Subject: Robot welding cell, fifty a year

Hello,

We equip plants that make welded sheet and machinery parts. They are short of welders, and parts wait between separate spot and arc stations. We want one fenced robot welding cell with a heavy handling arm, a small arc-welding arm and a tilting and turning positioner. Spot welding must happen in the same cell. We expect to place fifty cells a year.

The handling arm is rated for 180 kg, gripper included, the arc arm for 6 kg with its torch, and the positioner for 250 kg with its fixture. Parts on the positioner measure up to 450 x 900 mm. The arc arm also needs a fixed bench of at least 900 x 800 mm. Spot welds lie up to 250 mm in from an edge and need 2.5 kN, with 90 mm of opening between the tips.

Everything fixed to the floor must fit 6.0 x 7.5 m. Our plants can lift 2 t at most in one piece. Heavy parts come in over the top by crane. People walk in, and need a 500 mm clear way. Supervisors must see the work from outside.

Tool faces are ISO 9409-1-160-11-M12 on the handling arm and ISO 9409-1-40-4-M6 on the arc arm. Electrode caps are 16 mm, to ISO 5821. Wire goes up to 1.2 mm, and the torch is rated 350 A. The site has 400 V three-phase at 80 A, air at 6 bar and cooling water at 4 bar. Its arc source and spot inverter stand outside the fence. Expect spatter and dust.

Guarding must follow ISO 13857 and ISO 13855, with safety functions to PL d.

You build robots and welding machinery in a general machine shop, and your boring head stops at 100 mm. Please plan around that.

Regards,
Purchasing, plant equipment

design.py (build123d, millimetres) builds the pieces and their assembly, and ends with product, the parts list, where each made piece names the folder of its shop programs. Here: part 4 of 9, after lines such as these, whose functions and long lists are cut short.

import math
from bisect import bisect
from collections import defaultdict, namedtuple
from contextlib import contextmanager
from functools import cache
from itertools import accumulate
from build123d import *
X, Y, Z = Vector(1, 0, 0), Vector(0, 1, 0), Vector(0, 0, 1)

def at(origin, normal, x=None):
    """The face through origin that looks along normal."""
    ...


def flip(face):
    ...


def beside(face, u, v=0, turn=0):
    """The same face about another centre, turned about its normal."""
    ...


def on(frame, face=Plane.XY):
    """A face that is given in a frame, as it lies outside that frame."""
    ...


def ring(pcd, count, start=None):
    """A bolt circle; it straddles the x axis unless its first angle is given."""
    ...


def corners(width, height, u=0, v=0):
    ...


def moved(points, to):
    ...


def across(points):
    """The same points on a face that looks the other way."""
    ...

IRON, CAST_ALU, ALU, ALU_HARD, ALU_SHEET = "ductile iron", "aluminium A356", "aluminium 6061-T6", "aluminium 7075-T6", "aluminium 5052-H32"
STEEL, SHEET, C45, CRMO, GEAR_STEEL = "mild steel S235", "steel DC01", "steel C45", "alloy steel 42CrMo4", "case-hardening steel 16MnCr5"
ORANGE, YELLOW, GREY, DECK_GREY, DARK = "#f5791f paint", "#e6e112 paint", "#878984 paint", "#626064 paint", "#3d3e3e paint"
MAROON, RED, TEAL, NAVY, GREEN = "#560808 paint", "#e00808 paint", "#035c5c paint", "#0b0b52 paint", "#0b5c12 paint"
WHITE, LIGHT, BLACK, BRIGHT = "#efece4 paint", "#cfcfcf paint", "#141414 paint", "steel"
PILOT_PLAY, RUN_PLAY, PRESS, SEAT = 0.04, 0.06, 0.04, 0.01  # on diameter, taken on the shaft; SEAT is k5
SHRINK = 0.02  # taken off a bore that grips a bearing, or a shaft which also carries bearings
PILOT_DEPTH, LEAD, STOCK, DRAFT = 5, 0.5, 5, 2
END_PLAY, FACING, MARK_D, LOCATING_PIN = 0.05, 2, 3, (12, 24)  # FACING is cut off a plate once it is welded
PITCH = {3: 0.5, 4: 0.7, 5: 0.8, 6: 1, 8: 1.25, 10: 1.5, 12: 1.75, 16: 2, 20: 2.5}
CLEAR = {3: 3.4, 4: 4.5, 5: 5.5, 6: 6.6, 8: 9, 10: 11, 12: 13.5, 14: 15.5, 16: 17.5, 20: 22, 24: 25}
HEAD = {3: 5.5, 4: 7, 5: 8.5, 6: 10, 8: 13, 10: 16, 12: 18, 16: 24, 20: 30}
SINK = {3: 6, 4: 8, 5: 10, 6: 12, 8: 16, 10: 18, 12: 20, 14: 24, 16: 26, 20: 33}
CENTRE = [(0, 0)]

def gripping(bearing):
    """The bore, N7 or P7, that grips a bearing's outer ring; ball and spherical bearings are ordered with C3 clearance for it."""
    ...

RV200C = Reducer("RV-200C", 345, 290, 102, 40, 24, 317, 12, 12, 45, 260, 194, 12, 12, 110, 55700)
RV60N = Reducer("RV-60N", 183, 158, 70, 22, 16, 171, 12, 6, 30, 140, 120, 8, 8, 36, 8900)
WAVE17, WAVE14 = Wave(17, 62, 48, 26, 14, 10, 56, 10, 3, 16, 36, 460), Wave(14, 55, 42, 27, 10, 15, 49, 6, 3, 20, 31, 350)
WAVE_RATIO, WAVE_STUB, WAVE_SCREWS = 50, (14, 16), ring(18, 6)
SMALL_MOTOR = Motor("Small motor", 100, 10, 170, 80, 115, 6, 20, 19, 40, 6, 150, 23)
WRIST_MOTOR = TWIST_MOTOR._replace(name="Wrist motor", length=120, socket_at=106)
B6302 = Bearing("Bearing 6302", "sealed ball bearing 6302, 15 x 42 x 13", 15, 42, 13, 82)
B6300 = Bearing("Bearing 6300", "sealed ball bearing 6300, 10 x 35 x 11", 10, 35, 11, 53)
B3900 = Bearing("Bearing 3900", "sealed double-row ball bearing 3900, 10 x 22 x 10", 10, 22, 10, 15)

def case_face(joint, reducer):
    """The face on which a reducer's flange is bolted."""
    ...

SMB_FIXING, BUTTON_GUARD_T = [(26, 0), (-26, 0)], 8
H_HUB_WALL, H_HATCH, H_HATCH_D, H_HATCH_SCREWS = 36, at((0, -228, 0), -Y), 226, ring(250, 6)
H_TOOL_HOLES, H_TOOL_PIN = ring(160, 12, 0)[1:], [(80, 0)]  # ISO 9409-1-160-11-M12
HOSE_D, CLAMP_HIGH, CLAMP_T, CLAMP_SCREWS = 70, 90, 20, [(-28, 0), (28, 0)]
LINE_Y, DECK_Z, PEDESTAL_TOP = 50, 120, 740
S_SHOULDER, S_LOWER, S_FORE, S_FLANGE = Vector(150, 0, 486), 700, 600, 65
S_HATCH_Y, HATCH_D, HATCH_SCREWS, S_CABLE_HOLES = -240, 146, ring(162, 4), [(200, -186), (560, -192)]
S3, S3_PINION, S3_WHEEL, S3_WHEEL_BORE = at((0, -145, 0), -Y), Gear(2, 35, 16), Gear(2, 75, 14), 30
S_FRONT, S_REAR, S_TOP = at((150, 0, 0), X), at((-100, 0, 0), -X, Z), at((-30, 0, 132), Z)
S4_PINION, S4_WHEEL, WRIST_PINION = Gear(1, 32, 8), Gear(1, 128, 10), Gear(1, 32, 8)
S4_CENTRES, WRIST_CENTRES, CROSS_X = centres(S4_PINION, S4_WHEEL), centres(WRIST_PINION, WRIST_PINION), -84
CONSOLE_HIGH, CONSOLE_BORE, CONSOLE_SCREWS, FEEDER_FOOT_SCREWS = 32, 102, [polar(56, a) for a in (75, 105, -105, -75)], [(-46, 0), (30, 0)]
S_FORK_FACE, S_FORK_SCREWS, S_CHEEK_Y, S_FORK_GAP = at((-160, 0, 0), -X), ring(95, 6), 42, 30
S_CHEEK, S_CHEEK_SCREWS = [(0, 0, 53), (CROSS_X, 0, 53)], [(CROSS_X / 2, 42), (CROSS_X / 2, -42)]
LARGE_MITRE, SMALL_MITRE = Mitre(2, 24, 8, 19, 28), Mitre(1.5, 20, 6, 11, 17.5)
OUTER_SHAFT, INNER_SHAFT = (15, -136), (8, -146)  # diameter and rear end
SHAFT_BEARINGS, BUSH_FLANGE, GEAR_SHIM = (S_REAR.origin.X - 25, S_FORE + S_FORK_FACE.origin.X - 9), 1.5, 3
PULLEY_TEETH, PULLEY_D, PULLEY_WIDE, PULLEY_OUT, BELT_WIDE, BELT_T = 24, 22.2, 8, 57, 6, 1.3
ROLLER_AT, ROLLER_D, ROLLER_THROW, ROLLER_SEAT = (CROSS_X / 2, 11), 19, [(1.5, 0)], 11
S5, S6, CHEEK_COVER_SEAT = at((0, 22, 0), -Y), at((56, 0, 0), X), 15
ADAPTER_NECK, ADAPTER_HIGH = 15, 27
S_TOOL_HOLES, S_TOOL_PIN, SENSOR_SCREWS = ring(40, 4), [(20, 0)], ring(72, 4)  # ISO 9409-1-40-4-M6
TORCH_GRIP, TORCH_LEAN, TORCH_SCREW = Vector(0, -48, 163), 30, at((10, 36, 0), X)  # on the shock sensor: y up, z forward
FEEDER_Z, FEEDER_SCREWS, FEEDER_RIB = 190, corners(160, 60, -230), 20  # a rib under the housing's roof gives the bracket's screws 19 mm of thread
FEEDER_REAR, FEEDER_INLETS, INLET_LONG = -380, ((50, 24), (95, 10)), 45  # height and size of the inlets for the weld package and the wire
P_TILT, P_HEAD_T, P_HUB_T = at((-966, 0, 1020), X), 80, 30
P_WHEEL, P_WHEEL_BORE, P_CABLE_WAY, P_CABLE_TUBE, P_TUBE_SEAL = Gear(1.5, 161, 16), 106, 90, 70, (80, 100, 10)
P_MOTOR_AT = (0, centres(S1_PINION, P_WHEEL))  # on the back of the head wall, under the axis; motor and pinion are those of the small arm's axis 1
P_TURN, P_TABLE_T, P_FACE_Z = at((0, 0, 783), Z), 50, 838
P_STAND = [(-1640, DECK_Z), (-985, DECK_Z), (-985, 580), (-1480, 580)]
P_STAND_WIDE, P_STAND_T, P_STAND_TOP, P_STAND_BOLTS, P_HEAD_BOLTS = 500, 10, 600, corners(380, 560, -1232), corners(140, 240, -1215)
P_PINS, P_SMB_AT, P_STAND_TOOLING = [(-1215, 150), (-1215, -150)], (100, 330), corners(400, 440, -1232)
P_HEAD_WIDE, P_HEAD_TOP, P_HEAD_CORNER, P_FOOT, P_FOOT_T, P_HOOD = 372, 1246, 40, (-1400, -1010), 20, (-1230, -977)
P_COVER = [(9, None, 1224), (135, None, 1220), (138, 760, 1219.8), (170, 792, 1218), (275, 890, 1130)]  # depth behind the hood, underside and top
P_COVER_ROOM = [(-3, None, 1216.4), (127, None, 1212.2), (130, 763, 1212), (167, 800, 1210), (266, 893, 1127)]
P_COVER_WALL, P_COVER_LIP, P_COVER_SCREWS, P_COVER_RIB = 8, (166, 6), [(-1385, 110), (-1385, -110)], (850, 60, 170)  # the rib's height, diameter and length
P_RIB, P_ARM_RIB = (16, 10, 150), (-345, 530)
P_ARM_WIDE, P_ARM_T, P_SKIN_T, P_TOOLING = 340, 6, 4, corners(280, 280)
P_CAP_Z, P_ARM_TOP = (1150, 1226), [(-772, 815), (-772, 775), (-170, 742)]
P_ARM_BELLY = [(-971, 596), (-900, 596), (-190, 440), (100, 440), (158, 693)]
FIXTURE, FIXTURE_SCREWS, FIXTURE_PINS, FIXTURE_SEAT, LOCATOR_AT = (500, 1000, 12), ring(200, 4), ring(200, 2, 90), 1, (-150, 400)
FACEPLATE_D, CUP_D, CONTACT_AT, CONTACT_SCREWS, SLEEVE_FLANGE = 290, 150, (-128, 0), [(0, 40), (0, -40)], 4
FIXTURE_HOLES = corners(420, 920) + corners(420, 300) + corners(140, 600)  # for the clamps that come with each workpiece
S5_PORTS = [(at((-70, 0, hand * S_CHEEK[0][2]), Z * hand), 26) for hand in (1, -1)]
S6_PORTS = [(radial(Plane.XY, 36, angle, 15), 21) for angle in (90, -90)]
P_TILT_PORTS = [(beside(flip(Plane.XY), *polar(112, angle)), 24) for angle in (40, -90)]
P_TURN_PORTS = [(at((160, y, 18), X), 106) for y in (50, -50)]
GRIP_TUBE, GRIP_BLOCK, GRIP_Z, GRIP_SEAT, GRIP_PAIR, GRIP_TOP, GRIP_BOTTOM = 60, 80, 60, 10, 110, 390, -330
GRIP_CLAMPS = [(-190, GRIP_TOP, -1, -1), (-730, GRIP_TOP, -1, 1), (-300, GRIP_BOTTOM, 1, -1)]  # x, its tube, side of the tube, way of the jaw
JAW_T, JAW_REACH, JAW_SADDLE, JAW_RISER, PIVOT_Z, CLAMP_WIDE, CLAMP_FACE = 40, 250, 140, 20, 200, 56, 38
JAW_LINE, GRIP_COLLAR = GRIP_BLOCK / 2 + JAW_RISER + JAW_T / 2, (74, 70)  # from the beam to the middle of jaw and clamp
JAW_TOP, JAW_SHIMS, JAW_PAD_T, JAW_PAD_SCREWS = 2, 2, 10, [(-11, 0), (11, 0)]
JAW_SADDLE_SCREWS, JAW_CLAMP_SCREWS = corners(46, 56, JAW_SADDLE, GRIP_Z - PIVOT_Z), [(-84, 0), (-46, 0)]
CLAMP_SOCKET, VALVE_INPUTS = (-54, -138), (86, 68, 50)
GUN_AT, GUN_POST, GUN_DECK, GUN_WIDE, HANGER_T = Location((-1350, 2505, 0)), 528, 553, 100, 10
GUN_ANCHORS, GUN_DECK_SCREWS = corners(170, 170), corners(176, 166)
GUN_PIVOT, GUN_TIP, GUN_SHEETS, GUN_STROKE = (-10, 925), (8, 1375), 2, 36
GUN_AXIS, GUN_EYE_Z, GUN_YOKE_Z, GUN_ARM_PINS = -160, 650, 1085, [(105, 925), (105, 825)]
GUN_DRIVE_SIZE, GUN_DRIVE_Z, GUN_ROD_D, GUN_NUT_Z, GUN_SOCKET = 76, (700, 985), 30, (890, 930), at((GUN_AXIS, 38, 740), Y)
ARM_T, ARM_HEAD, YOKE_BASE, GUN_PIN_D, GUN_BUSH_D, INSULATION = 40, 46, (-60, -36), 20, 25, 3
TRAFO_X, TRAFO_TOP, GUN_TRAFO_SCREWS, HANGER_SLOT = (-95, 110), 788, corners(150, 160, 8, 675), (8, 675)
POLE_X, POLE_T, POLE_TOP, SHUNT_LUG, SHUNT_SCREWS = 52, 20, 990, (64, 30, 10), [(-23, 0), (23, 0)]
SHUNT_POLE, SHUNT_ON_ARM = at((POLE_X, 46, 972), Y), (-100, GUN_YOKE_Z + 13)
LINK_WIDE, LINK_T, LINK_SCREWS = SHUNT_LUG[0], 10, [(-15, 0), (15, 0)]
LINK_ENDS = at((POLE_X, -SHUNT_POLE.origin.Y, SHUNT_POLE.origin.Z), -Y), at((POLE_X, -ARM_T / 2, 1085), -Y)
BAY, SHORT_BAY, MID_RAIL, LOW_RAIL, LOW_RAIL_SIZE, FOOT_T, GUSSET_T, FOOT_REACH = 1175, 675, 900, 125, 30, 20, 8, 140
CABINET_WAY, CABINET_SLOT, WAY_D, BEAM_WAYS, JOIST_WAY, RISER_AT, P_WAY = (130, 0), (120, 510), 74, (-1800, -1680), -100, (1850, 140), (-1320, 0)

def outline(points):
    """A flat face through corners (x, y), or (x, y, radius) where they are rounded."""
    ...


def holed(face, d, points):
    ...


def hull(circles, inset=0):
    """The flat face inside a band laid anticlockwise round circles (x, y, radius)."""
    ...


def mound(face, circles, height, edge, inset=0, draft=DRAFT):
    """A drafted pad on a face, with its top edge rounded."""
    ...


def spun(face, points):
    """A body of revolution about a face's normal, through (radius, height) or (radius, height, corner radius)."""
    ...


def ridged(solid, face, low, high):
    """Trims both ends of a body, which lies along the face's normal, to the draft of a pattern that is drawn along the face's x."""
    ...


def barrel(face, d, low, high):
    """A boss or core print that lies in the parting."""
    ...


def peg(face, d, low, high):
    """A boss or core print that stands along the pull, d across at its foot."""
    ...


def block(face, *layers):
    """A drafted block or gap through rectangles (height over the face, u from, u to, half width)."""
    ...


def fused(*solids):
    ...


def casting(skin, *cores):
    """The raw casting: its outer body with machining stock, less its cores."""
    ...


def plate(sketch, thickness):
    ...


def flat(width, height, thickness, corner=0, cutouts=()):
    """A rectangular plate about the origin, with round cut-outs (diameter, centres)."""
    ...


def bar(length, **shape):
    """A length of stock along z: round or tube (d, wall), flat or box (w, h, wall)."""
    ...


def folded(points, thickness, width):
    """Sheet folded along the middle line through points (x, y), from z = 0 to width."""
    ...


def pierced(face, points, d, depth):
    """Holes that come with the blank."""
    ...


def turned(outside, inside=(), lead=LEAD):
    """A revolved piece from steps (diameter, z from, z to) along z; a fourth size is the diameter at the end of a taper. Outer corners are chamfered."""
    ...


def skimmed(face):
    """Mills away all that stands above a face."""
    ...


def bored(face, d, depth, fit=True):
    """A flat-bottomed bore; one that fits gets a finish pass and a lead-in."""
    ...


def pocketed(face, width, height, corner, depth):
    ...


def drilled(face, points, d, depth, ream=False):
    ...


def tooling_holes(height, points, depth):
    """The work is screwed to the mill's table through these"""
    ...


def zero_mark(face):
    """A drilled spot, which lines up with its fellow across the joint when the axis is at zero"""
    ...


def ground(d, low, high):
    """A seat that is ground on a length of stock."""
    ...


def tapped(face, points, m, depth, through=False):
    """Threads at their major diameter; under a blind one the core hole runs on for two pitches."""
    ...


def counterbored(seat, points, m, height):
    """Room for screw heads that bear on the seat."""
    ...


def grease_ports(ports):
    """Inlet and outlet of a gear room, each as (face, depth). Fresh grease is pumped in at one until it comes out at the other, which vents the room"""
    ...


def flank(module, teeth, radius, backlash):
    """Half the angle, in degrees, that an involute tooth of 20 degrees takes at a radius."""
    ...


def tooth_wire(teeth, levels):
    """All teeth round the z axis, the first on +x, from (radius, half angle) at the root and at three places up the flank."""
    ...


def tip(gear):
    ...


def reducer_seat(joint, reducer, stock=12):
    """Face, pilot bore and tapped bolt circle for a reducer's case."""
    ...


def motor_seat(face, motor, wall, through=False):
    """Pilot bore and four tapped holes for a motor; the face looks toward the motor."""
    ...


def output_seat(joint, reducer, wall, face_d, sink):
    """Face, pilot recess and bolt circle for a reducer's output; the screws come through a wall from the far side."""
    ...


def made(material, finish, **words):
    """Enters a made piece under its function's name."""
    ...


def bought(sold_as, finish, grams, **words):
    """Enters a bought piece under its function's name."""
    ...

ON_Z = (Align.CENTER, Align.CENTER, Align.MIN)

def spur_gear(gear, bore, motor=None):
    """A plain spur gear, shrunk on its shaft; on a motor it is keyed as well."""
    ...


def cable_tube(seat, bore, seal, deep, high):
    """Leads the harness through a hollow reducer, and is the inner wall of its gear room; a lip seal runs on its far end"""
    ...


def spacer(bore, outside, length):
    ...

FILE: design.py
@made(GEAR_STEEL, BRIGHT)
def make_small_elbow_pinion():
    with BuildPart() as pinion:
        spur_gear(S3_PINION, SMALL_MOTOR.shaft, SMALL_MOTOR)
    return pinion.part


@made(GEAR_STEEL, BRIGHT)
def make_wrist_motor_pinion():
    with BuildPart() as pinion:
        spur_gear(WRIST_PINION, WRIST_MOTOR.shaft, WRIST_MOTOR)
    return pinion.part


@made(GEAR_STEEL, BRIGHT)
def make_outer_shaft_gear():
    with BuildPart() as gear:
        spur_gear(WRIST_PINION, OUTER_SHAFT[0] - SHRINK)
    return gear.part


@made(GEAR_STEEL, BRIGHT)
def make_inner_shaft_gear():
    with BuildPart() as gear:
        spur_gear(WRIST_PINION, INNER_SHAFT[0] - SHRINK)
    return gear.part


@made(CRMO, BRIGHT)
def make_outer_drive_shaft():
    """Only its ends are ground; each bearing goes on from its own end, and the gears hold the shaft between them."""
    length = S_FORE + CROSS_X - LARGE_MITRE.front - OUTER_SHAFT[1]
    rear, front = (x - OUTER_SHAFT[1] for x in SHAFT_BEARINGS)
    with BuildPart() as shaft:
        bar(length, d=16, wall=3)
        ground(OUTER_SHAFT[0] + SEAT, 0, rear + B6302.width + 1)
        ground(OUTER_SHAFT[0] + SEAT, front - 1, length)
        for end in (flip(Plane.XY), Plane.XY.offset(length)):
            drilled(end, CENTRE, 11, 12, ream=True)
    return shaft.part


@made(C45, BRIGHT)
def make_outer_shaft_spacer():
    """Each mitre gear is pressed home against a spacer, whose length sets the mesh."""
    with BuildPart() as sleeve:
        spacer(B6302.bore, 21, S_FORE + CROSS_X - LARGE_MITRE.back - SHAFT_BEARINGS[1] - B6302.width)
    return sleeve.part


@made(C45, BRIGHT)
def make_short_mitre_spacer():
    with BuildPart() as sleeve:
        spacer(B3900.bore, 13.5, S_CHEEK_Y - B3900.width - LARGE_MITRE.back)
    return sleeve.part


@made(C45, BRIGHT)
def make_long_mitre_spacer():
    with BuildPart() as sleeve:
        spacer(B3900.bore, 13.5, S_CHEEK_Y - B3900.width - SMALL_MITRE.back)
    return sleeve.part


@made(CRMO, BRIGHT)
def make_inner_drive_shaft():
    with BuildPart() as shaft:
        bar(S_FORE + CROSS_X - SMALL_MITRE.front - INNER_SHAFT[1], d=INNER_SHAFT[0] + SEAT)
    return shaft.part


@bought("sintered bronze flanged bush 8 x 11 x 12, flange 14 x 1.5", "bronze", 5, material="sintered bronze")
def make_shaft_bush():
    """The flanges at both ends of the outer shaft take the inner shaft's thrust."""
    with BuildPart() as bush:
        turned([(14, -BUSH_FLANGE, 0), (11.03, 0, 12 - BUSH_FLANGE)], [(INNER_SHAFT[0] + 0.07, -BUSH_FLANGE, 12 - BUSH_FLANGE)], lead=0.3)
    return bush.part


@made("phosphor bronze", "bronze")
def make_steady_bush():
    """Halfway along the inner shaft, which would whirl at 2500 rpm without it. It slides in on a depth rod, and is glued."""
    with BuildPart() as bush:
        turned([(9.8, 0, 12)], [(INNER_SHAFT[0] + 0.1, 0, 12)], lead=0.2)
    return bush.part


@made(CRMO, BRIGHT)
def make_long_cross_shaft():
    with BuildPart() as shaft:
        turned([(B3900.bore + SEAT, SMALL_MITRE.front, PULLEY_OUT)])
    return shaft.part


@made(CRMO, BRIGHT)
def make_short_cross_shaft():
    with BuildPart() as shaft:
        turned([(B3900.bore + SEAT, LARGE_MITRE.front, PULLEY_OUT)])
    return shaft.part


@bought("steel timing pulley 3M, 24 teeth, one flange, bore 10 P7", BRIGHT, None, material=C45)
def make_wrist_pulley():
    with BuildPart() as pulley:
        with BuildSketch():
            Circle(PULLEY_D / 2)
            with PolarLocations(PULLEY_D / 2 - 0.2, PULLEY_TEETH):
                Circle(0.95, mode=Mode.SUBTRACT)
        extrude(amount=PULLEY_WIDE)
        Cylinder(PULLEY_D / 2 + 2, 0.8, align=ON_Z)
        pierced(Plane.XY.offset(PULLEY_WIDE), CENTRE, B3900.bore - SHRINK, PULLEY_WIDE)
    return pulley.part


@bought("timing belt 243-3M-6", "black rubber", None, material="rubber CR")
def make_wrist_belt():
    """The belt's back, bent in by its roller; its teeth lie in the pulleys' grooves"""
    roller, span = Vector(ROLLER_AT), PULLEY_D / 2 + BELT_T + ROLLER_D / 2
    dip = math.degrees(math.asin(span / roller.length) - math.asin(roller.Y / roller.length))
    with BuildPart() as belt:
        with BuildSketch():
            for radius, mode in ((PULLEY_D / 2 + BELT_T, Mode.ADD), (PULLEY_D / 2, Mode.SUBTRACT)):
                with BuildLine():
                    arcs = [CenterArc((0, 0), radius, -90, 180 + dip), CenterArc(roller, span - radius, dip - 90, -2 * dip), CenterArc((CROSS_X, 0), radius, 90 - dip, 180 + dip)]
                    for arc, following in zip(arcs, arcs[1:] + arcs[:1]):
                        Line(arc @ 1, following @ 0)
                make_face(mode=mode)
        extrude(amount=BELT_WIDE)
    return belt.part


BELT_ROLLER = "flanged belt tension roller 19 x 8, with sealed bearing, on an eccentric stud"


@bought(BELT_ROLLER, BRIGHT, 10)
def make_belt_roller_stud():
    """Turning it takes up 1.5 mm of belt. With it off, the belt is 3 mm slack and slides off both pulleys."""
    high = PULLEY_OUT - S_CHEEK_Y
    with BuildPart() as stud:
        turned([(12, 5, high - 6), (14, high - 6, high - 2), (12, high - 2, high)], lead=0)
        with BuildSketch():
            RegularPolygon(6.5, 6, major_radius=False)
        extrude(amount=5)
        pierced(Plane.XY.offset(high), ROLLER_THROW, CLEAR[4], high)
        pierced(Plane.XY.offset(high), ROLLER_THROW, HEAD[4] + 0.5, high - ROLLER_SEAT)
    return stud.part


@bought(BELT_ROLLER, BRIGHT, 10)
def make_belt_roller():
    high = PULLEY_OUT - S_CHEEK_Y
    low, groove = high - PULLEY_WIDE, (high - 6 - END_PLAY, high - 2 + END_PLAY)
    with BuildPart() as roller:
        turned([(ROLLER_D + 3, low, low + 0.8), (ROLLER_D, low + 0.8, high - 0.8), (ROLLER_D + 3, high - 0.8, high)],
               [(12 + RUN_PLAY, low, groove[0]), (14 + RUN_PLAY, *groove), (12 + RUN_PLAY, groove[1], high)], lead=0)
    return roller.part


def make_mitre_gear(mitre, bore):
    """Straight mitre gear along z from the apex of its pitch cone; the tooth form is that of the back cone."""
    module, teeth = mitre.module, mitre.teeth
    radius, root2 = module * teeth / 2, math.sqrt(2)
    toe = 1 - mitre.width / (radius * root2)
    heel = lambda rise: (radius + rise / root2, radius - rise / root2)
    half = lambda rise: flank(module, teeth * root2, radius * root2 + rise, 0.12 * module) * root2
    levels = [(radius * heel(h)[0] / heel(h)[1], half(h)) for h in (-1.25 * module, -0.8 * module, 0, module)]
    low, high = heel(-1.6 * module), heel(1.3 * module)
    blank = outline([(bore / 2, mitre.front), (low[0] * toe - 1, mitre.front), (low[0] * toe, low[1] * toe), (high[0] * toe, high[1] * toe), high, low,
                     (low[0] - 2, mitre.back), (bore / 2, mitre.back)])
    with BuildPart() as gear:
        revolve(Plane.XZ * blank, Axis.Z)
        cone = Solid.make_loft([Pos(0, 0, radius * f) * tooth_wire(teeth, [(r * f, half) for r, half in levels]) for f in (0.55, 1.3)], ruled=True)
        add(cone, mode=Mode.INTERSECT)
    return gear.part


@made(IRON, ORANGE)
def make_small_wrist_fork():
    across, axis = at((0, 0, 0), Y, Z), at((0, 0, 0), X, Z)
    cheeks = ridged(Solid.extrude(at((0, -48, 0), -Y) * hull(S_CHEEK), Y * 96), across, -46, 46)
    neck = ridged(spun(axis, [(0, -166), (55, -166), (55, -140, 4), (44, -100), (0, -100)]), axis, -164, 0)
    gap = block(Plane.XY, (-60, -49, 90, 28), (0.3, -46, 90, 26), (60, -49, 90, 28))
    gear_room = Solid.extrude(S_FORK_FACE.offset(-3) * outline([(*p, 12) for p in corners(58, 64)]), X * 100)
    with BuildPart() as fork:
        casting(fused(cheeks, neck).cut(gap), fused(gear_room, barrel(axis, 50, -215, -62)))
        skimmed(S_FORK_FACE)
        bored(S_FORK_FACE, 80, 5)
        tapped(S_FORK_FACE, S_FORK_SCREWS, 5, 10)
        pocketed(at((54, 0, 0), X), 2 * S_FORK_GAP, 140, 12, 107.5)
        left, right = (at((0, hand * S_CHEEK_Y, 0), Y * hand) for hand in (1, -1))
        for side in (left, right):
            pocketed(beside(side.offset(14), -36), 204, 130, 12, 14)
            bored(beside(side, CROSS_X), gripping(B3900), B3900.width)
            drilled(side, [(CROSS_X, 0)], 19, 14)
            tapped(side, S_CHEEK_SCREWS + moved(ROLLER_THROW, ROLLER_AT), 4, S_CHEEK_Y - S_FORK_GAP, through=True)
            zero_mark(at(side.offset(-7).origin + Z * S_CHEEK[0][2], Z))
        seat = flip(S5.offset(-WAVE17.flange_at))
        bored(left, WAVE17.flange_d + 2, S_CHEEK_Y - seat.origin.Y, fit=False)
        bored(seat, WAVE17.body_d, 8)
        tapped(seat, ring(WAVE17.pcd, WAVE17.count), WAVE17.m, seat.origin.Y - S_FORK_GAP, through=True)
        bored(right, gripping(B6300), 14)
        grease_ports(S5_PORTS)
    return fork.part


@made(CAST_ALU, ORANGE)
def make_small_cheek_cover():
    base = Plane.XY.offset(-2)
    room = mound(base.offset(-1), S_CHEEK, 19, 1, 7).cut(*[peg(at((*p, 0), Z), 18, 18, -4) for p in S_CHEEK_SCREWS])
    with BuildPart() as cover:
        casting(mound(base, S_CHEEK, 22, 6), room)
        skimmed(flip(Plane.XY))
        drilled(flip(Plane.XY), S_CHEEK_SCREWS, CLEAR[4], CHEEK_COVER_SEAT + 2)
        counterbored(Plane.XY.offset(CHEEK_COVER_SEAT), S_CHEEK_SCREWS, 4, 5)
    return cover.part


@made(C45, ORANGE)
def make_small_tilt_housing():
    """The bend reducer's stub is shrunk into its left side; the wrist shaft enters from the right, and the turn reducer from the front."""
    left, right = (at((hand * (S_FORK_GAP - 1), 0, 0), X * hand) for hand in (1, -1))
    front, recess = case_face(S6, WAVE14).origin.X, left.origin.X - S5.origin.Y
    with BuildPart() as housing:
        turned([(48, -30, -18, 72), (72, -18, 22), (72, 22, front, 57)], [(0, -30, 9), (34, 9, front - 2.5), (WAVE14.body_d, front - 2.5, front)])
        skimmed(left)
        bored(left, WAVE17.body_d + 2, recess, fit=False)
        drilled(left.offset(-recess), CENTRE, WAVE_STUB[0] - SHRINK, 31, ream=True)
        skimmed(right)
        bored(right, gripping(B6300), B6300.width)
        bored(right.offset(-B6300.width), 33.5, 9.5, fit=False)
        tapped(Plane.XY.offset(front), ring(WAVE14.pcd, WAVE14.count), WAVE14.m, 6)
        zero_mark(at((0, 36, 0), Y))
        grease_ports(S6_PORTS)
    return housing.part


@made(C45, "blackened steel")
def make_small_tool_flange():
    """ISO 9409-1-40-4-M6, with the 25 H7 pilot and the 6 H7 pin hole."""
    top, seat = Plane.XY.offset(S_FLANGE), S6.origin.X
    low, floor = seat - 1.5, S_FLANGE - 6
    with BuildPart() as flange:
        turned([(50 - PILOT_PLAY, low, S_FLANGE)], [(WAVE14.out_d, low, seat), (10, seat, floor), (25, floor, S_FLANGE)])
        drilled(Plane.XY.offset(floor), WAVE_SCREWS, CLEAR[3], floor - seat)
        tapped(top, S_TOOL_HOLES, 6, S_FLANGE - low, through=True)
        drilled(top, S_TOOL_PIN, 6, S_FLANGE - low, ream=True)
        zero_mark(at((0, 25, seat + 2), Y))
    return flange.part


# ---------------------------------------------------------------- Torch and wire feeder
@made(ALU, "aluminium")
def make_torch_adapter():
    """Its neck passes between the fork's cheeks at full bend."""
    top = Plane.XY.offset(ADAPTER_HIGH)
    with BuildPart() as adapter:
        turned([(25 - PILOT_PLAY, -2.5, 0), (50, 0, ADAPTER_NECK), (84, ADAPTER_NECK, ADAPTER_HIGH)])
        drilled(top, S_TOOL_HOLES, CLEAR[6], ADAPTER_HIGH)
        counterbored(top.offset(-7), S_TOOL_HOLES, 6, 7)
        drilled(top, S_TOOL_PIN, 6, ADAPTER_HIGH, ream=True)
        tapped(top, SENSOR_SCREWS, 5, ADAPTER_HIGH - ADAPTER_NECK, through=True)
    return adapter.part


def torch_face():
    """Across the torch at its holder; the normal points down the torch."""
    lean = math.radians(TORCH_LEAN)
    return Plane(TORCH_GRIP, X, (0, -math.cos(lean), math.sin(lean)))

@bought("torch shock sensor 24 V, normally closed, with torch holder", WHITE, 900)
def make_shock_sensor():
    with BuildPart() as sensor:
        turned([(84, 0, 10), (60, 10, 59), (60, 59, 75, 36)])
        pierced(Plane.XY.offset(10), SENSOR_SCREWS, CLEAR[5], 10)
        extrude(Plane.YZ.offset(-8) * outline([(14, 67), (14, 91), (-40, 157), (-66, 143), (-70, 107), (-14, 67)]), 16, dir=X)
        add(Solid.make_cylinder(29, 36, torch_face().offset(-18)))
        add(torch_face() * Solid.make_box(20, 22, 24, Plane((-10, 22, -12))))
        add(torch_face() * Solid.make_box(2, 50, 40, Plane((-1, 0, -20))), mode=Mode.SUBTRACT)
        pierced(on(torch_face(), TORCH_SCREW), CENTRE, CLEAR[6], 10)
        tapped(on(torch_face(), TORCH_SCREW).offset(-11), CENTRE, 6, 9, through=True)
        add(Solid.make_cylinder(21, 300, torch_face().offset(-200)), mode=Mode.SUBTRACT)
        add(Solid.make_cylinder(27, 200, flip(torch_face().offset(-18))), mode=Mode.SUBTRACT)
    return sensor.part


@bought("robot MIG torch 350 A, gas cooled, 22 degree neck", "#e07818 plastic", 700)
def make_torch_body():
    with BuildPart() as torch:
        turned([(30, -125, -100), (44, -100, -90, 52), (52, -90, -18), (42, -18, 40), (42, 40, 62, 26)])
    return torch.part


@bought("robot MIG torch 350 A, gas cooled, 22 degree neck", "#55565a paint", 600)
def make_torch_neck():
    bend = Vector(0, -math.sin(math.radians(22)), math.cos(math.radians(22)))
    knee = Vector(0, 0, 160)
    with BuildPart() as neck:
        with BuildLine():
            Line((0, 0, 62), knee - Z * 30)
            TangentArc(knee - Z * 30, knee + bend * 30, tangent=Z)
            Line(knee + bend * 30, knee + bend * 60)
        with BuildSketch(Plane.XY.offset(62)):
            Circle(9)
        sweep()
        add(spun(Plane(knee + bend * 55, X, bend), [(0, 0), (12.5, 0), (12.5, 45), (9, 65), (0.6, 65), (0.6, 78), (0, 78)]))
    return neck.part


@made(STEEL, GREY)
def make_feeder_bracket():
    foot, seat = S_TOP.origin.Z + 3, FEEDER_Z - 3
    with BuildPart() as bracket:
        folded([(20, foot), (-100, foot), (-120, seat), (-330, seat)], 6, 100)
        pierced(at((S_TOP.origin.X, foot + 3, 50), Y), FEEDER_FOOT_SCREWS, CLEAR[8], 6)
        pierced(at((0, FEEDER_Z, 50), Y), FEEDER_SCREWS, CLEAR[6], 6)
    return bracket.part


@bought("robot wire feeder, four rolls, 42 V 100 W motor with encoder, for 0.8 to 1.2 wire", "#2b2b2e plastic", 6500)
def make_wire_feeder():
    with BuildPart() as feeder:
        extrude(Plane.XZ.offset(-105) * outline([(-60, 0), (-60, 150), (-100, 215), (-270, 215), (FEEDER_REAR, 130), (FEEDER_REAR, 0)]), 210, dir=-Y)
        chamfer(feeder.edges().filter_by(Plane.XZ), 14)
        add(spun(at((-62, 0, 36), X), [(0, 0), (28, 0), (28, 90), (20, 110), (16, 260), (0, 260)]))
        for z, d in FEEDER_INLETS:
            add(spun(at((FEEDER_REAR, 0, z), -X), [(0, 0), (d / 2 + 6, 0), (d / 2 + 6, 14), (d / 2 + 2, 16), (d / 2 + 2, INLET_LONG), (0, INLET_LONG)]))
        tapped(flip(Plane.XY), FEEDER_SCREWS, 6, 14)
    return feeder.part


# ================================================================ Positioner
@made(STEEL, DARK)
def make_stand_side():
    with BuildPart() as side:
        plate(outline(P_STAND), P_STAND_T)
    return side.part


@made(STEEL, DARK)
def make_stand_web():
    half, high = P_STAND_WIDE / 2 - P_STAND_T, P_STAND[2][1] - DECK_Z
    with BuildPart() as web:
        plate(outline([(half - 30, 0), (half, 0), (half, high), (-half, high), (-half, 0), (30 - half, 0), (-90, 190, 40), (90, 190, 40)]), P_STAND_T)
        drilled(Plane.XY.offset(P_STAND_T), moved(SMB_FIXING, P_SMB_AT), CLEAR[4], P_STAND_T)
    return web.part


@made(STEEL, DARK)
def make_stand_foot():
    with BuildPart() as foot:
        flat(460, 60, 12, cutouts=[(CLEAR[12], [(190, 0), (-190, 0)])])
    return foot.part


@made(STEEL, DARK)
def make_stand_top():
    thickness = P_STAND_TOP - P_STAND[2][1]
    with BuildPart() as top:
        blank = outline([(x, y * P_STAND_WIDE / 2) for x, y in ((P_STAND[3][0], -1), (P_STAND[2][0], -1), (P_STAND[2][0], 1), (P_STAND[3][0], 1))])
        plate(holed(blank, WAY_D, [P_WAY]), thickness + FACING)
        tooling_holes(thickness + FACING, P_STAND_TOOLING, thickness + FACING)
        pocketed(at((sum(P_FOOT) / 2, 0, thickness + FACING), Z), P_FOOT[1] - P_FOOT[0] + 12, P_HEAD_WIDE + 20, 11, FACING)  # seat of the head
        tapped(Plane.XY.offset(thickness), P_HEAD_BOLTS, 16, thickness, through=True)
        drilled(Plane.XY.offset(thickness), P_PINS, LOCATING_PIN[0], thickness, ream=True)
    return top.part


@made(STEEL, ORANGE)
def make_head_foot():
    """The welded head is bolted down by it while the reducer's seat is bored."""
    half = P_HEAD_WIDE / 2 + P_SKIN_T
    with BuildPart() as foot:
        with BuildSketch() as blank:
            add(outline([(P_FOOT[0], -half, 10), (P_FOOT[1], -half), (P_FOOT[1], half), (P_FOOT[0], half, 10)]))
            with Locations(*P_HEAD_BOLTS):
                Circle(CLEAR[16] / 2, mode=Mode.SUBTRACT)
            with Locations(P_WAY):
                Circle(WAY_D / 2, mode=Mode.SUBTRACT)
        plate(blank.sketch, P_FOOT_T)
        tapped(Plane.XY.offset(P_FOOT_T), P_COVER_SCREWS, 6, P_FOOT_T, through=True)
        drilled(Plane.XY.offset(P_FOOT_T), P_PINS, LOCATING_PIN[0], P_FOOT_T, ream=True)
    return foot.part


def chamfered(half, low, high, corner):
    return [(half, low), (half, high - corner), (half - corner, high), (corner - half, high), (-half, high - corner), (-half, low)]


def head_outline(grow=0):
    half, low, high = P_HEAD_WIDE / 2 + grow, P_STAND_TOP + P_FOOT_T - P_TILT.origin.Z, P_HEAD_TOP + grow - P_TILT.origin.Z
    return chamfered(half, low, high, P_HEAD_CORNER)


def gear_wall(blank, thickness, reducer):
    """A thick plate with a reducer's seat on top; gives the thickness that is left under the seat."""
    plate(blank, thickness)
    tooling_holes(thickness, P_TOOLING, thickness)
    reducer_seat(Plane.XY.offset(thickness + reducer.flange_at + reducer.flange_t), reducer)
    return thickness - (reducer.length - reducer.flange_at - reducer.flange_t + 2)


@made(STEEL, ORANGE)
def make_head_wall():
    """Swing arm and 250 kg bend the reducer's main bearings with 4.5 kN m, of the 8.8 that they may bear."""
    back = flip(Plane.XY)
    with BuildPart() as wall:
        floor = gear_wall(outline([p if k in (0, 5) else (*p, 6) for k, p in enumerate(head_outline())]), P_HEAD_T, RV200C)
        rest = floor - P_WHEEL.width - 4
        bored(Plane.XY.offset(floor), tip(P_WHEEL) + 9.5, floor - rest, fit=False)
        bored(back, P_TUBE_SEAL[1], P_TUBE_SEAL[2])
        bored(back.offset(-P_TUBE_SEAL[2]), P_TUBE_SEAL[0] + 8, rest - P_TUBE_SEAL[2], fit=False)
        motor_seat(beside(back, *P_MOTOR_AT), SMALL_MOTOR, floor + 2)
        grease_ports(P_TILT_PORTS)
    return wall.part


@made(STEEL, ORANGE)
def make_head_hood():
    with BuildPart() as piece:
        folded(head_outline(P_SKIN_T / 2), P_SKIN_T, P_HOOD[1] - P_HOOD[0])
        zero_mark(at((0, P_HEAD_TOP + P_SKIN_T - P_TILT.origin.Z, P_HOOD[1] - P_HOOD[0] - 8), Y))
    return piece.part


def head_cover_body(rows, wall=0, below=0):
    """z runs back from the hood, y up from the floor; where a row has no underside, it stands on the head's foot."""
    wires = []
    for depth, low, high in rows:
        lean = depth * math.tan(math.radians(DRAFT * 0.75))
        points = chamfered(P_HEAD_WIDE / 2 + P_SKIN_T - wall - lean, low or P_STAND_TOP + P_FOOT_T - 6 - below + lean, high, P_HEAD_CORNER - 0.6 * wall)
        wires.append(Wire.make_polygon([(*p, depth) for p in points]))
    return Solid.make_loft(wires, ruled=True)


@made(CAST_ALU, ORANGE)
def make_head_cover():
    """Its rim closes flush on the hood, and its lip is screwed to the head's foot."""
    wall, foot, brow, (rib_z, rib_d, rib_long) = P_COVER_WALL, P_STAND_TOP + P_FOOT_T, P_HEAD_TOP + P_SKIN_T, P_COVER_RIB
    lip = block(at((0, foot, 0), Z, Y), (P_COVER[1][0] - 3, -2.4, P_COVER_LIP[1] + 1, 170), (P_COVER_LIP[0], -1.6, P_COVER_LIP[1], 168))
    ribs = lambda inset, low: [spun(at((hand * (P_HEAD_WIDE / 2 - 7), rib_z, 0), Z), [(0, low), (rib_d / 2 - inset, low), (rib_d / 2 - inset - 4, rib_long - inset, 16 - inset), (0, rib_long - inset)])
                               for hand in (1, -1)]
    skin = fused(head_cover_body([(-2, None, brow), (8, None, brow - 0.3), *P_COVER]), lip, *ribs(0, -2))
    room = fused(head_cover_body(P_COVER_ROOM, wall, 1), *ribs(wall, -3))
    with BuildPart() as cover:
        casting(skin, room)
        skimmed(flip(Plane.XY))
        skimmed(at((0, foot, 0), -Y))
        drilled(at((0, foot, 0), -Y), [(y, P_HOOD[0] - x) for x, y in P_COVER_SCREWS], CLEAR[6], P_COVER_LIP[1] + 1)
    return cover.part


@made(STEEL, ORANGE)
def make_positioner_rib():
    with BuildPart() as rib:
        bar(P_RIB[2], w=P_RIB[0], h=P_RIB[1])
    return rib.part


def cap_wall(low):
    """The outline, about the tilt axis, of a plate that stands between the swing arm's sides and under its cap."""
    points = chamfered(P_ARM_WIDE / 2, low - P_TILT.origin.Z, P_CAP_Z[1] - P_ARM_T - P_TILT.origin.Z, P_HEAD_CORNER)
    return outline([p if k in (0, 5) else (*p, 10) for k, p in enumerate(points)])


@made(STEEL, ORANGE)
def make_swing_arm_cap():
    half, (low, high) = (P_ARM_WIDE + P_ARM_T) / 2, (z - P_TILT.origin.Z for z in P_CAP_Z)
    with BuildPart() as cap:
        folded(chamfered(half, low, high - P_ARM_T / 2, P_HEAD_CORNER + P_ARM_T * (1 - math.sqrt(0.5))), P_ARM_T, P_ARM_TOP[0][0] + P_SKIN_T - P_ARM_BELLY[0][0])
        zero_mark(at((0, high, 8), Y))
    return cap.part


@made(STEEL, ORANGE)
def make_swing_arm_front():
    with BuildPart() as front:
        with BuildSketch() as blank:
            add(holed(cap_wall(P_ARM_TOP[0][1]), 8, H_HATCH_SCREWS))  # for rivet nuts
            Circle(H_HATCH_D / 2, mode=Mode.SUBTRACT)
        plate(blank.sketch, P_SKIN_T)
    return front.part


@made(STEEL, ORANGE)
def make_swing_hub_plate():
    with BuildPart() as hub:
        with BuildSketch() as blank:
            add(cap_wall(P_ARM_BELLY[0][1] + P_SKIN_T / 2))
            Circle(P_CABLE_WAY / 2 - 5, mode=Mode.SUBTRACT)
        plate(blank.sketch, P_HUB_T)
        tooling_holes(P_HUB_T, P_TOOLING, P_HUB_T)
        output_seat(Plane.XY.offset(PILOT_DEPTH), RV200C, P_HUB_T - PILOT_DEPTH, 0, 0)
        bored(flip(Plane.XY.offset(PILOT_DEPTH)), P_CABLE_WAY, P_HUB_T - PILOT_DEPTH)  # seat of the cable tube
    return hub.part


@made(ALU, "aluminium")
def make_positioner_cable_tube():
    with BuildPart() as tube:
        cable_tube(P_CABLE_WAY, P_CABLE_TUBE, P_TUBE_SEAL, P_HUB_T - PILOT_DEPTH, RV200C.flange_at + RV200C.flange_t + P_HEAD_T + 4)
    return tube.part


@made(GEAR_STEEL, BRIGHT)
def make_positioner_centre_wheel():
    with BuildPart() as wheel:
        spur_gear(P_WHEEL, P_WHEEL_BORE)
    return wheel.part


@made(STEEL, ORANGE)
def make_swing_arm_side():
    with BuildPart() as side:
        plate(outline([(-971, P_CAP_Z[0]), (-971, 592), (-900, 592), (-191, 436), (103, 436), (162, 692), (162, 745), (-170, 746), (-768, 779, 8), (-768, P_CAP_Z[0])]), P_ARM_T)
    return side.part


def hatch(face, d, points, m):
    pierced(face, CENTRE, d, P_SKIN_T)
    tapped(face, points, m, P_SKIN_T, through=True)


@made(STEEL, ORANGE)
def make_swing_arm_top():
    with BuildPart() as skin:
        folded(P_ARM_TOP, P_SKIN_T, P_ARM_WIDE)
    return skin.part


@made(STEEL, ORANGE)
def make_swing_arm_belly():
    with BuildPart() as skin:
        folded(P_ARM_BELLY, P_SKIN_T, P_ARM_WIDE)
        hatch(at((0, P_ARM_BELLY[2][1] - P_SKIN_T / 2, P_ARM_WIDE / 2), -Y), HATCH_D, HATCH_SCREWS, 5)
    return skin.part


@made(STEEL, ORANGE)
def make_turn_gear_wall():
    with BuildPart() as wall:
        floor = gear_wall(outline(corners(329, P_ARM_WIDE, -4.5)), P_TABLE_T, RV60N)
        motor_seat(flip(Plane.XY), SMALL_MOTOR, floor + 1, through=True)
        tapped(Plane.XY.offset(P_TABLE_T), moved(CONTACT_SCREWS, CONTACT_AT), 6, 14)
        drilled(Plane.XY.offset(P_TABLE_T), [CONTACT_AT], 20, P_TABLE_T)  # way of the return lead
        grease_ports(P_TURN_PORTS)
    return wall.part


@made("phenolic laminate", "#6b4a26 plastic")
def make_insulating_cup():
    """With the screws' sleeves it keeps the weld current out of the reducer's bearings"""
    with BuildPart() as cup:
        turned([(CUP_D - PILOT_PLAY, -PILOT_DEPTH, INSULATION)], [(RV60N.out_d, -PILOT_DEPTH, 0), (0, 0, INSULATION)])
        drilled(Plane.XY.offset(INSULATION), ring(RV60N.out_pcd, RV60N.out_count), CLEAR[8], INSULATION)
    return cup.part


def make_insulating_sleeve(m, length):
    with BuildPart() as sleeve:
        turned([(CLEAR[m + 2] - 0.3, -length, 0), (SINK[m + 2] - 1, 0, SLEEVE_FLANGE)], [(m + 0.3, -length, SLEEVE_FLANGE)], lead=0)
    return sleeve.part


@made(STEEL, BRIGHT)
def make_faceplate():
    """Left bare under contact grease, as the weld current crosses both its faces."""
    high, points = P_FACE_Z - P_TURN.origin.Z, ring(RV60N.out_pcd, RV60N.out_count)
    top, low = Plane.XY.offset(high), INSULATION - PILOT_DEPTH
    with BuildPart() as disc:
        turned([(170, low, high - 25), (FACEPLATE_D, high - 25, high)], [(CUP_D, low, INSULATION), (60, INSULATION, high)])
        drilled(top, points, CLEAR[10], high - INSULATION)
        counterbored(top.offset(-18), points, 10, 18)
        tapped(top, FIXTURE_SCREWS, 12, 25, through=True)
        drilled(top, FIXTURE_PINS, LOCATING_PIN[0], 25, ream=True)
        zero_mark(at((85, 0, 8), X))
    return disc.part


RETURN_CONTACT = "sprung brass weld return contact, 500 A, on an insulating foot"


@bought(RETURN_CONTACT, "#6b4a26 plastic", 40)
def make_return_contact_foot():
    with BuildPart() as foot:
        Box(34, 100, 8, align=ON_Z)
        pierced(Plane.XY.offset(8), CONTACT_SCREWS, CLEAR[6], 8)
        pierced(Plane.XY.offset(8), CENTRE, 16, 8)
    return foot.part


@bought(RETURN_CONTACT, "brass", 600)
def make_return_contact():
    with BuildPart() as contact:
        with Locations((0, 0, 8)):
            Box(30, 56, 60, align=ON_Z)
    return contact.part


@made(STEEL, TEAL)
def make_fixture_plate():
    """Its seat and the spot faces under the workpiece's clamps are masked and stay bare: they lead the weld current to the faceplate."""
    top = Plane.XY.offset(FIXTURE[2])
    with BuildPart() as piece:
        flat(*FIXTURE, 4, [(CLEAR[12], FIXTURE_SCREWS)])
        tapped(top, FIXTURE_HOLES, 12, FIXTURE[2], through=True)
        drilled(top, FIXTURE_PINS, LOCATING_PIN[0], FIXTURE[2], ream=True)
        bored(flip(Plane.XY), FACEPLATE_D + 6, FIXTURE_SEAT, fit=False)
        for spot in FIXTURE_HOLES:
            bored(beside(top, *spot), 32, 0.5, fit=False)
    return piece.part


@made(STEEL, "#023c3c paint")
def make_fixture_locator():
    with BuildPart() as locator:
        folded([(200, 0), (0, 0), (0, -290)], 6, 70)
    return locator.part


# ================================================================ Gripper
def gripper_screws():
    return [p for p in H_TOOL_HOLES if p[0] < -30 or 30 < p[0] < 50]


@made(ALU, "#12c416 paint")
def make_gripper_adapter():
    with BuildPart() as adapter:
        turned([(100 - PILOT_PLAY, -6, 0), (200, 0, GRIP_Z - GRIP_BLOCK / 2)])
        drilled(Plane.XY.offset(GRIP_Z - GRIP_BLOCK / 2), gripper_screws(), CLEAR[12], GRIP_Z - GRIP_BLOCK / 2)
        drilled(Plane.XY.offset(GRIP_Z - GRIP_BLOCK / 2), H_TOOL_PIN, 12, GRIP_Z - GRIP_BLOCK / 2, ream=True)
        counterbored(Plane.XY.offset(GRIP_SEAT), gripper_screws(), 12, GRIP_Z - GRIP_BLOCK / 2 - GRIP_SEAT)
    return adapter.part


@made(ALU, LIGHT)
def make_gripper_node():
    """Takes both upright tubes, which run along its y; the valve block is screwed between them."""
    with BuildPart() as node:
        bar(GRIP_PAIR + GRIP_BLOCK, w=GRIP_BLOCK, h=GRIP_BLOCK)
        for z in (GRIP_BLOCK / 2, GRIP_BLOCK / 2 + GRIP_PAIR):
            bored(at((0, GRIP_BLOCK / 2, z), Y), GRIP_TUBE + 0.2, GRIP_BLOCK, fit=False)
        tapped(at((0, GRIP_BLOCK / 2, (GRIP_BLOCK + GRIP_PAIR) / 2), Y), CLAMP_SCREWS, 8, 18)
    return node.part


@made(ALU, GREEN)
def make_gripper_saddle():
    """Sits on a beam, and carries a jaw on its riser."""
    with BuildPart() as block:
        bar(70, w=GRIP_BLOCK, h=GRIP_BLOCK + JAW_RISER)
        bored(at((0, -JAW_RISER / 2, 70), Z), GRIP_TUBE + 0.2, 70, fit=False)
        tapped(at((0, (GRIP_BLOCK + JAW_RISER) / 2, 35), Y), corners(56, 46), 12, 23)
    return block.part


@made(ALU, LIGHT)
def make_gripper_collar():
    """Sleeves a tube where it leaves a node, and is bent most."""
    d, length = GRIP_COLLAR
    with BuildPart() as collar:
        turned([(d, 0, length - 5), (d, length - 5, length, d - 8)], [(GRIP_TUBE + 0.2, 0, length)])
    return collar.part


@made(ALU, "#a9a9ad paint")
def make_gripper_upright():
    with BuildPart() as tube:
        bar(GRIP_TOP - GRIP_BOTTOM + GRIP_BLOCK, d=GRIP_TUBE, wall=5)
    return tube.part


@made(ALU, WHITE)
def make_gripper_long_beam():
    with BuildPart() as tube:
        bar(-GRIP_CLAMPS[1][0] - JAW_SADDLE + 20, d=GRIP_TUBE, wall=5)
    return tube.part


@made(ALU, WHITE)
def make_gripper_short_beam():
    with BuildPart() as tube:
        bar(JAW_SADDLE - GRIP_CLAMPS[2][0], d=GRIP_TUBE, wall=5)
    return tube.part


@made(ALU, GREEN)
def make_fixed_jaw():
    """About the clamp's pivot: x toward the jaw's tip, y away from the flange. The seats of clamp and pad are milled."""
    foot, tip_x, top = CLAMP_FACE - FACING, JAW_REACH + 12, JAW_TOP + FACING
    with BuildPart() as jaw:
        plate(outline([(foot, -98), (64, -98, 8), (90, -190, 20), (190, -190, 30), (tip_x, -110, 30), (tip_x, top), (tip_x - JAW_T, top), (tip_x - JAW_T, -74, 12), (165, -92, 10),
                       (165, -44, 8), (128, -44, 8), (128, -84, 8), (98, -84, 8), (76, -30, 10), (foot, -30)]), JAW_T)
        for face, points, m, depth in ((at((CLAMP_FACE, 0, JAW_T / 2), -X), JAW_CLAMP_SCREWS, 10, 23), (at((tip_x - JAW_T / 2, JAW_TOP, JAW_T / 2), Y, Z), JAW_PAD_SCREWS, 5, 16)):
            skimmed(face)
            tapped(face, points, m, depth)
        drilled(Plane.XY.offset(JAW_T), JAW_SADDLE_SCREWS, CLEAR[12], JAW_T)
    return jaw.part


@made("stainless steel 304", BRIGHT)
def make_jaw_shim():
    """Two leave 2 mm under the shut finger. One comes out for each further mm of sheet, so that the toggle goes past centre on the work."""
    with BuildPart() as shim:
        flat(JAW_T, JAW_T, 1, 2, [(CLEAR[5], JAW_PAD_SCREWS)])
    return shim.part


@made(C45, "blackened steel")
def make_jaw_pad():
    with BuildPart() as pad:
        flat(JAW_T, JAW_T, JAW_PAD_T, 2)
        drilled(Plane.XY.offset(JAW_PAD_T), JAW_PAD_SCREWS, CLEAR[5], JAW_PAD_T)
        counterbored(Plane.XY.offset(JAW_PAD_T - 6), JAW_PAD_SCREWS, 5, 6)
    return pad.part


@bought("pneumatic cylinder with toggle clamp arm, bore 63, 6 bar, with position sensors", NAVY, 3400)
def make_power_clamp():
    """About its pivot; the cylinder lies toward -y."""
    with BuildPart() as clamp:
        extrude(Pos(0, 0, -CLAMP_WIDE / 2) * outline([(-CLAMP_FACE, -100), (CLAMP_FACE, -100), (CLAMP_FACE, 44, 30), (-CLAMP_FACE, 44, 30)]), CLAMP_WIDE, dir=Z)
        with BuildSketch(at((0, -100, 0), -Y)):
            SlotOverall(84, 38)
        extrude(amount=130)
        with BuildSketch(at((0, -230, 0), -Y)):
            RectangleRounded(90, 50, 10)
        extrude(amount=26)
        with BuildSketch(at((0, -100, 0), -Y)):
            RectangleRounded(90, 50, 10)
        extrude(amount=20)
        with Locations((CLAMP_SOCKET[0] + 4, CLAMP_SOCKET[1] + 26, 0)):  # sensor cartridge with its M12 socket
            Box(26, 28, 30)
        with Locations(at((*CLAMP_SOCKET, 0), Y)):
            Cylinder(6, 12, align=ON_Z)
        with Locations((-24, -24, 0)):
            Box(90, 90, 20.1, align=(Align.MIN, Align.MIN, Align.CENTER), mode=Mode.SUBTRACT)
        Cylinder(10 + RUN_PLAY / 2, CLAMP_WIDE, mode=Mode.SUBTRACT)
        pierced(at((-CLAMP_FACE, 0, 0), -X), JAW_CLAMP_SCREWS, CLEAR[10], 2 * CLAMP_FACE)
        pierced(at((-CLAMP_FACE, 0, 0), -X), JAW_CLAMP_SCREWS, SINK[10], 16)
    return clamp.part


@bought("pneumatic cylinder with toggle clamp arm, bore 63, 6 bar, with position sensors", "#c4605c paint", 1100)
def make_clamp_finger():
    with BuildPart() as finger:
        extrude(Pos(0, 0, -10) * outline([(-20, -20, 19), (50, -20, 10), (90, 34, 10), (JAW_REACH - 24, 34), (JAW_REACH - 24, 16), (JAW_REACH + 8, 16),
                                          (JAW_REACH + 8, 56, 6), (76, 60, 20), (42, 20, 10), (-20, 20, 19)]), 20, dir=Z)
        Cylinder(10, CLAMP_WIDE - 2)
        for x, low, long in ((JAW_REACH - 8, 16, 36), (118, 26, 60)):  # pressure block, and the joint of arm and finger
            extrude(Pos(0, 0, -JAW_T / 2) * outline([(*p, 4) for p in corners(long, 64 - low, x, (64 + low) / 2)]), JAW_T, dir=Z)
    return finger.part


@bought("valve block, three 5/2 solenoid valves 24 V 1 W, 6 bar, with three M12 sensor inputs", "#12c416 plastic", 900)
def make_valve_block():
    with BuildPart() as block:
        Box(76, 34, 8, align=ON_Z)
        Box(36, 34, 190, align=ON_Z)
        with Locations(*[(30, 0, z) for z in (110, 140, 170)]):
            Box(50, 14, 22)
        with Locations(*[at((18, 0, z), X) for z in VALVE_INPUTS]):
            Cylinder(6, 12, align=ON_Z)
        pierced(Plane.XY.offset(8), CLAMP_SCREWS, CLEAR[8], 8)
    return block.part


# ================================================================ Stationary spot gun
@made(STEEL, BLACK)
def make_gun_post_foot():
    with BuildPart() as foot:
        flat(210, 210, FOOT_T, 6, [(CLEAR[12], GUN_ANCHORS)])
    return foot.part


@made(STEEL, BLACK)
def make_gun_post():
    with BuildPart() as post:
        bar(GUN_POST - FOOT_T - 12, w=140, h=140, wall=5)
    return post.part


@made(STEEL, BLACK)
def make_gun_post_cap():
    with BuildPart() as cap:
        flat(204, 194, 12, 6)
        tapped(Plane.XY.offset(12), GUN_DECK_SCREWS, 10, 12, through=True)
    return cap.part


@made(ALU, WHITE)
def make_gun_flange():
    with BuildPart() as flange:
        bar(GUN_DECK - GUN_POST, w=240, h=200)
        drilled(Plane.XY.offset(GUN_DECK - GUN_POST), GUN_DECK_SCREWS, CLEAR[10], GUN_DECK - GUN_POST)
    return flange.part


@made(ALU, "#9b9b9b paint")
def make_gun_hanger():
    """The pin holes of both hangers are reamed in line, once they are welded to the flange."""
    top, ear = GUN_PIVOT[1] + 31, GUN_AXIS - 26
    with BuildPart() as hanger:
        with BuildSketch() as blank:
            add(outline([(-100, GUN_DECK), (116, GUN_DECK), (116, 770, 20), (134, 795, 20), (134, top, 25), (-100, top, 25), (-100, GUN_EYE_Z + 60, 15),
                         (ear, GUN_EYE_Z + 22, 20), (ear, GUN_EYE_Z - 22, 20), (-100, GUN_EYE_Z - 60, 15)]))
            with Locations(*GUN_TRAFO_SCREWS):
                Circle(CLEAR[10] / 2, mode=Mode.SUBTRACT)
            with Locations(HANGER_SLOT):
                SlotOverall(130, 70, rotation=90, mode=Mode.SUBTRACT)
        plate(blank.sketch, HANGER_T)
        drilled(Plane.XY.offset(HANGER_T), [GUN_PIVOT, *GUN_ARM_PINS, (GUN_AXIS, GUN_EYE_Z)], GUN_PIN_D, HANGER_T, ream=True)
    return hanger.part


GUN_TRANSFORMER = "water-cooled 1000 Hz weld transformer and rectifier, 500 V, 90 kVA"


@bought(GUN_TRANSFORMER, LIGHT, 22000)
def make_gun_transformer():
    with BuildPart() as transformer:
        with Locations((sum(TRAFO_X) / 2, 0, GUN_DECK)):
            Box(TRAFO_X[1] - TRAFO_X[0], GUN_WIDE, TRAFO_TOP - GUN_DECK, align=ON_Z)
        chamfer(transformer.edges().filter_by(Axis.Z), 4)
        tapped(at((0, -GUN_WIDE / 2, 0), -Y), GUN_TRAFO_SCREWS, 10, 20)
        tapped(at((0, GUN_WIDE / 2, 0), Y), across(GUN_TRAFO_SCREWS), 10, 20)
    return transformer.part


@bought(GUN_TRANSFORMER, "copper", None, material="copper")
def make_transformer_pole():
    """One for the shunt and one for the arm's link. Both are potted in the case, and carry nothing but current."""
    with BuildPart() as pole:
        with Locations((0, SHUNT_POLE.origin.Y - POLE_T / 2, TRAFO_TOP)):
            Box(SHUNT_LUG[0], POLE_T, POLE_TOP - TRAFO_TOP, align=ON_Z)
        tapped(beside(SHUNT_POLE, -POLE_X), SHUNT_SCREWS, 8, POLE_T, through=True)
    return pole.part


@bought("laminated copper connector 64 x 10 of 0.2 mm foils, with press-welded ends for M8", "copper", None, material="copper")
def make_gun_arm_link():
    (y0, low), (y1, high) = (tuple(face.origin)[1:] for face in LINK_ENDS)
    inner = [(y0, low - 15), (y0, low + 26, 12), (y1, high - 30, 22), (y1, high + 15)]
    outer = [(y0, low - 15), (y0, low + 29, 22), (y1, high - 27, 12), (y1, high + 15)]
    with BuildPart() as link:
        extrude(Plane.YZ.offset(POLE_X - LINK_WIDE / 2) * outline(inner + [(y - LINK_T, *rest) for y, *rest in outer[::-1]]), LINK_WIDE, dir=X)
        for face, points in zip(LINK_ENDS, (SHUNT_SCREWS, LINK_SCREWS)):
            pierced(face.offset(LINK_T), points, CLEAR[8], LINK_T)
    return link.part


@bought("pressed end lug of the 450 mm2 stranded copper shunt, two holes for M8", "copper", None, material="copper")
def make_shunt_lug():
    with BuildPart() as lug:
        flat(*SHUNT_LUG, 4, [(CLEAR[8], SHUNT_SCREWS)])
        Cylinder(14, 2 * SHUNT_LUG[2], align=ON_Z)
    return lug.part


GUN_DRIVE = "in-line servo electric cylinder 400 V 1.5 kW with resolver, brake and roller screw, 9 kN, stroke 40"

@bought(GUN_DRIVE, GREEN, 8000)
def make_gun_cylinder():
    """Rear eye, resolver cap, motor and front bearing head."""
    size, (low, high) = GUN_DRIVE_SIZE, GUN_DRIVE_Z
    with BuildPart() as drive:
        for start, end, side, corner in ((low, low + 70, size, 8), (low + 70, high - 35, size - 4, 14), (high - 35, high, size + 4, 8)):
            with BuildSketch(at((GUN_AXIS, 0, start), Z)):
                RectangleRounded(side, side, corner)
            extrude(amount=end - start)
        extrude(Plane.XZ.offset(-ARM_T / 2) * hull([(GUN_AXIS, GUN_EYE_Z, 24), (GUN_AXIS, low, 26)]), ARM_T, dir=-Y)
        pierced(Plane.XZ.offset(ARM_T / 2), [(GUN_AXIS, GUN_EYE_Z)], GUN_BUSH_D, ARM_T)
        with Locations(GUN_SOCKET):
            Cylinder(12, 16, align=ON_Z)
        with Locations((GUN_AXIS, 0, GUN_NUT_Z[0] - GUN_STROKE - 1)):
            Cylinder(24, GUN_NUT_Z[1] - GUN_NUT_Z[0] + GUN_STROKE + 4, align=ON_Z, mode=Mode.SUBTRACT)
            Cylinder((GUN_ROD_D + RUN_PLAY) / 2, high - low, align=ON_Z, mode=Mode.SUBTRACT)
    return drive.part


GUN_ROD_TOP = GUN_YOKE_Z + YOKE_BASE[0]


@bought(GUN_DRIVE, "chrome", 1100, threads=[{"male": True, "d": 16, "pitch": PITCH[16], "from": [0, 0, GUN_ROD_TOP], "to": [0, 0, GUN_ROD_TOP + 22]}])
def make_gun_rod():
    with BuildPart() as rod:
        turned([(48 - RUN_PLAY, *GUN_NUT_Z), (GUN_ROD_D, GUN_NUT_Z[1], GUN_ROD_TOP), (16, GUN_ROD_TOP, GUN_ROD_TOP + 22)])
    return rod.part


@made(STEEL, "#b5524e paint")
def make_gun_yoke():
    """It is as wide as the hangers, and takes the same pin and bushes."""
    inner, outer, (low, high) = GUN_WIDE / 2, GUN_WIDE / 2 + HANGER_T, YOKE_BASE
    with BuildPart() as yoke:
        bar(20 - low, w=2 * outer, h=ARM_T)
        pocketed(Plane.XY.offset(20 - low), 2 * inner, 2 * ARM_T, 11, 20 - high)
        drilled(at((outer, 0, -low), X), CENTRE, GUN_PIN_D, 2 * outer, ream=True)
        tapped(flip(Plane.XY), CENTRE, 16, high - low, through=True)
    return yoke.part
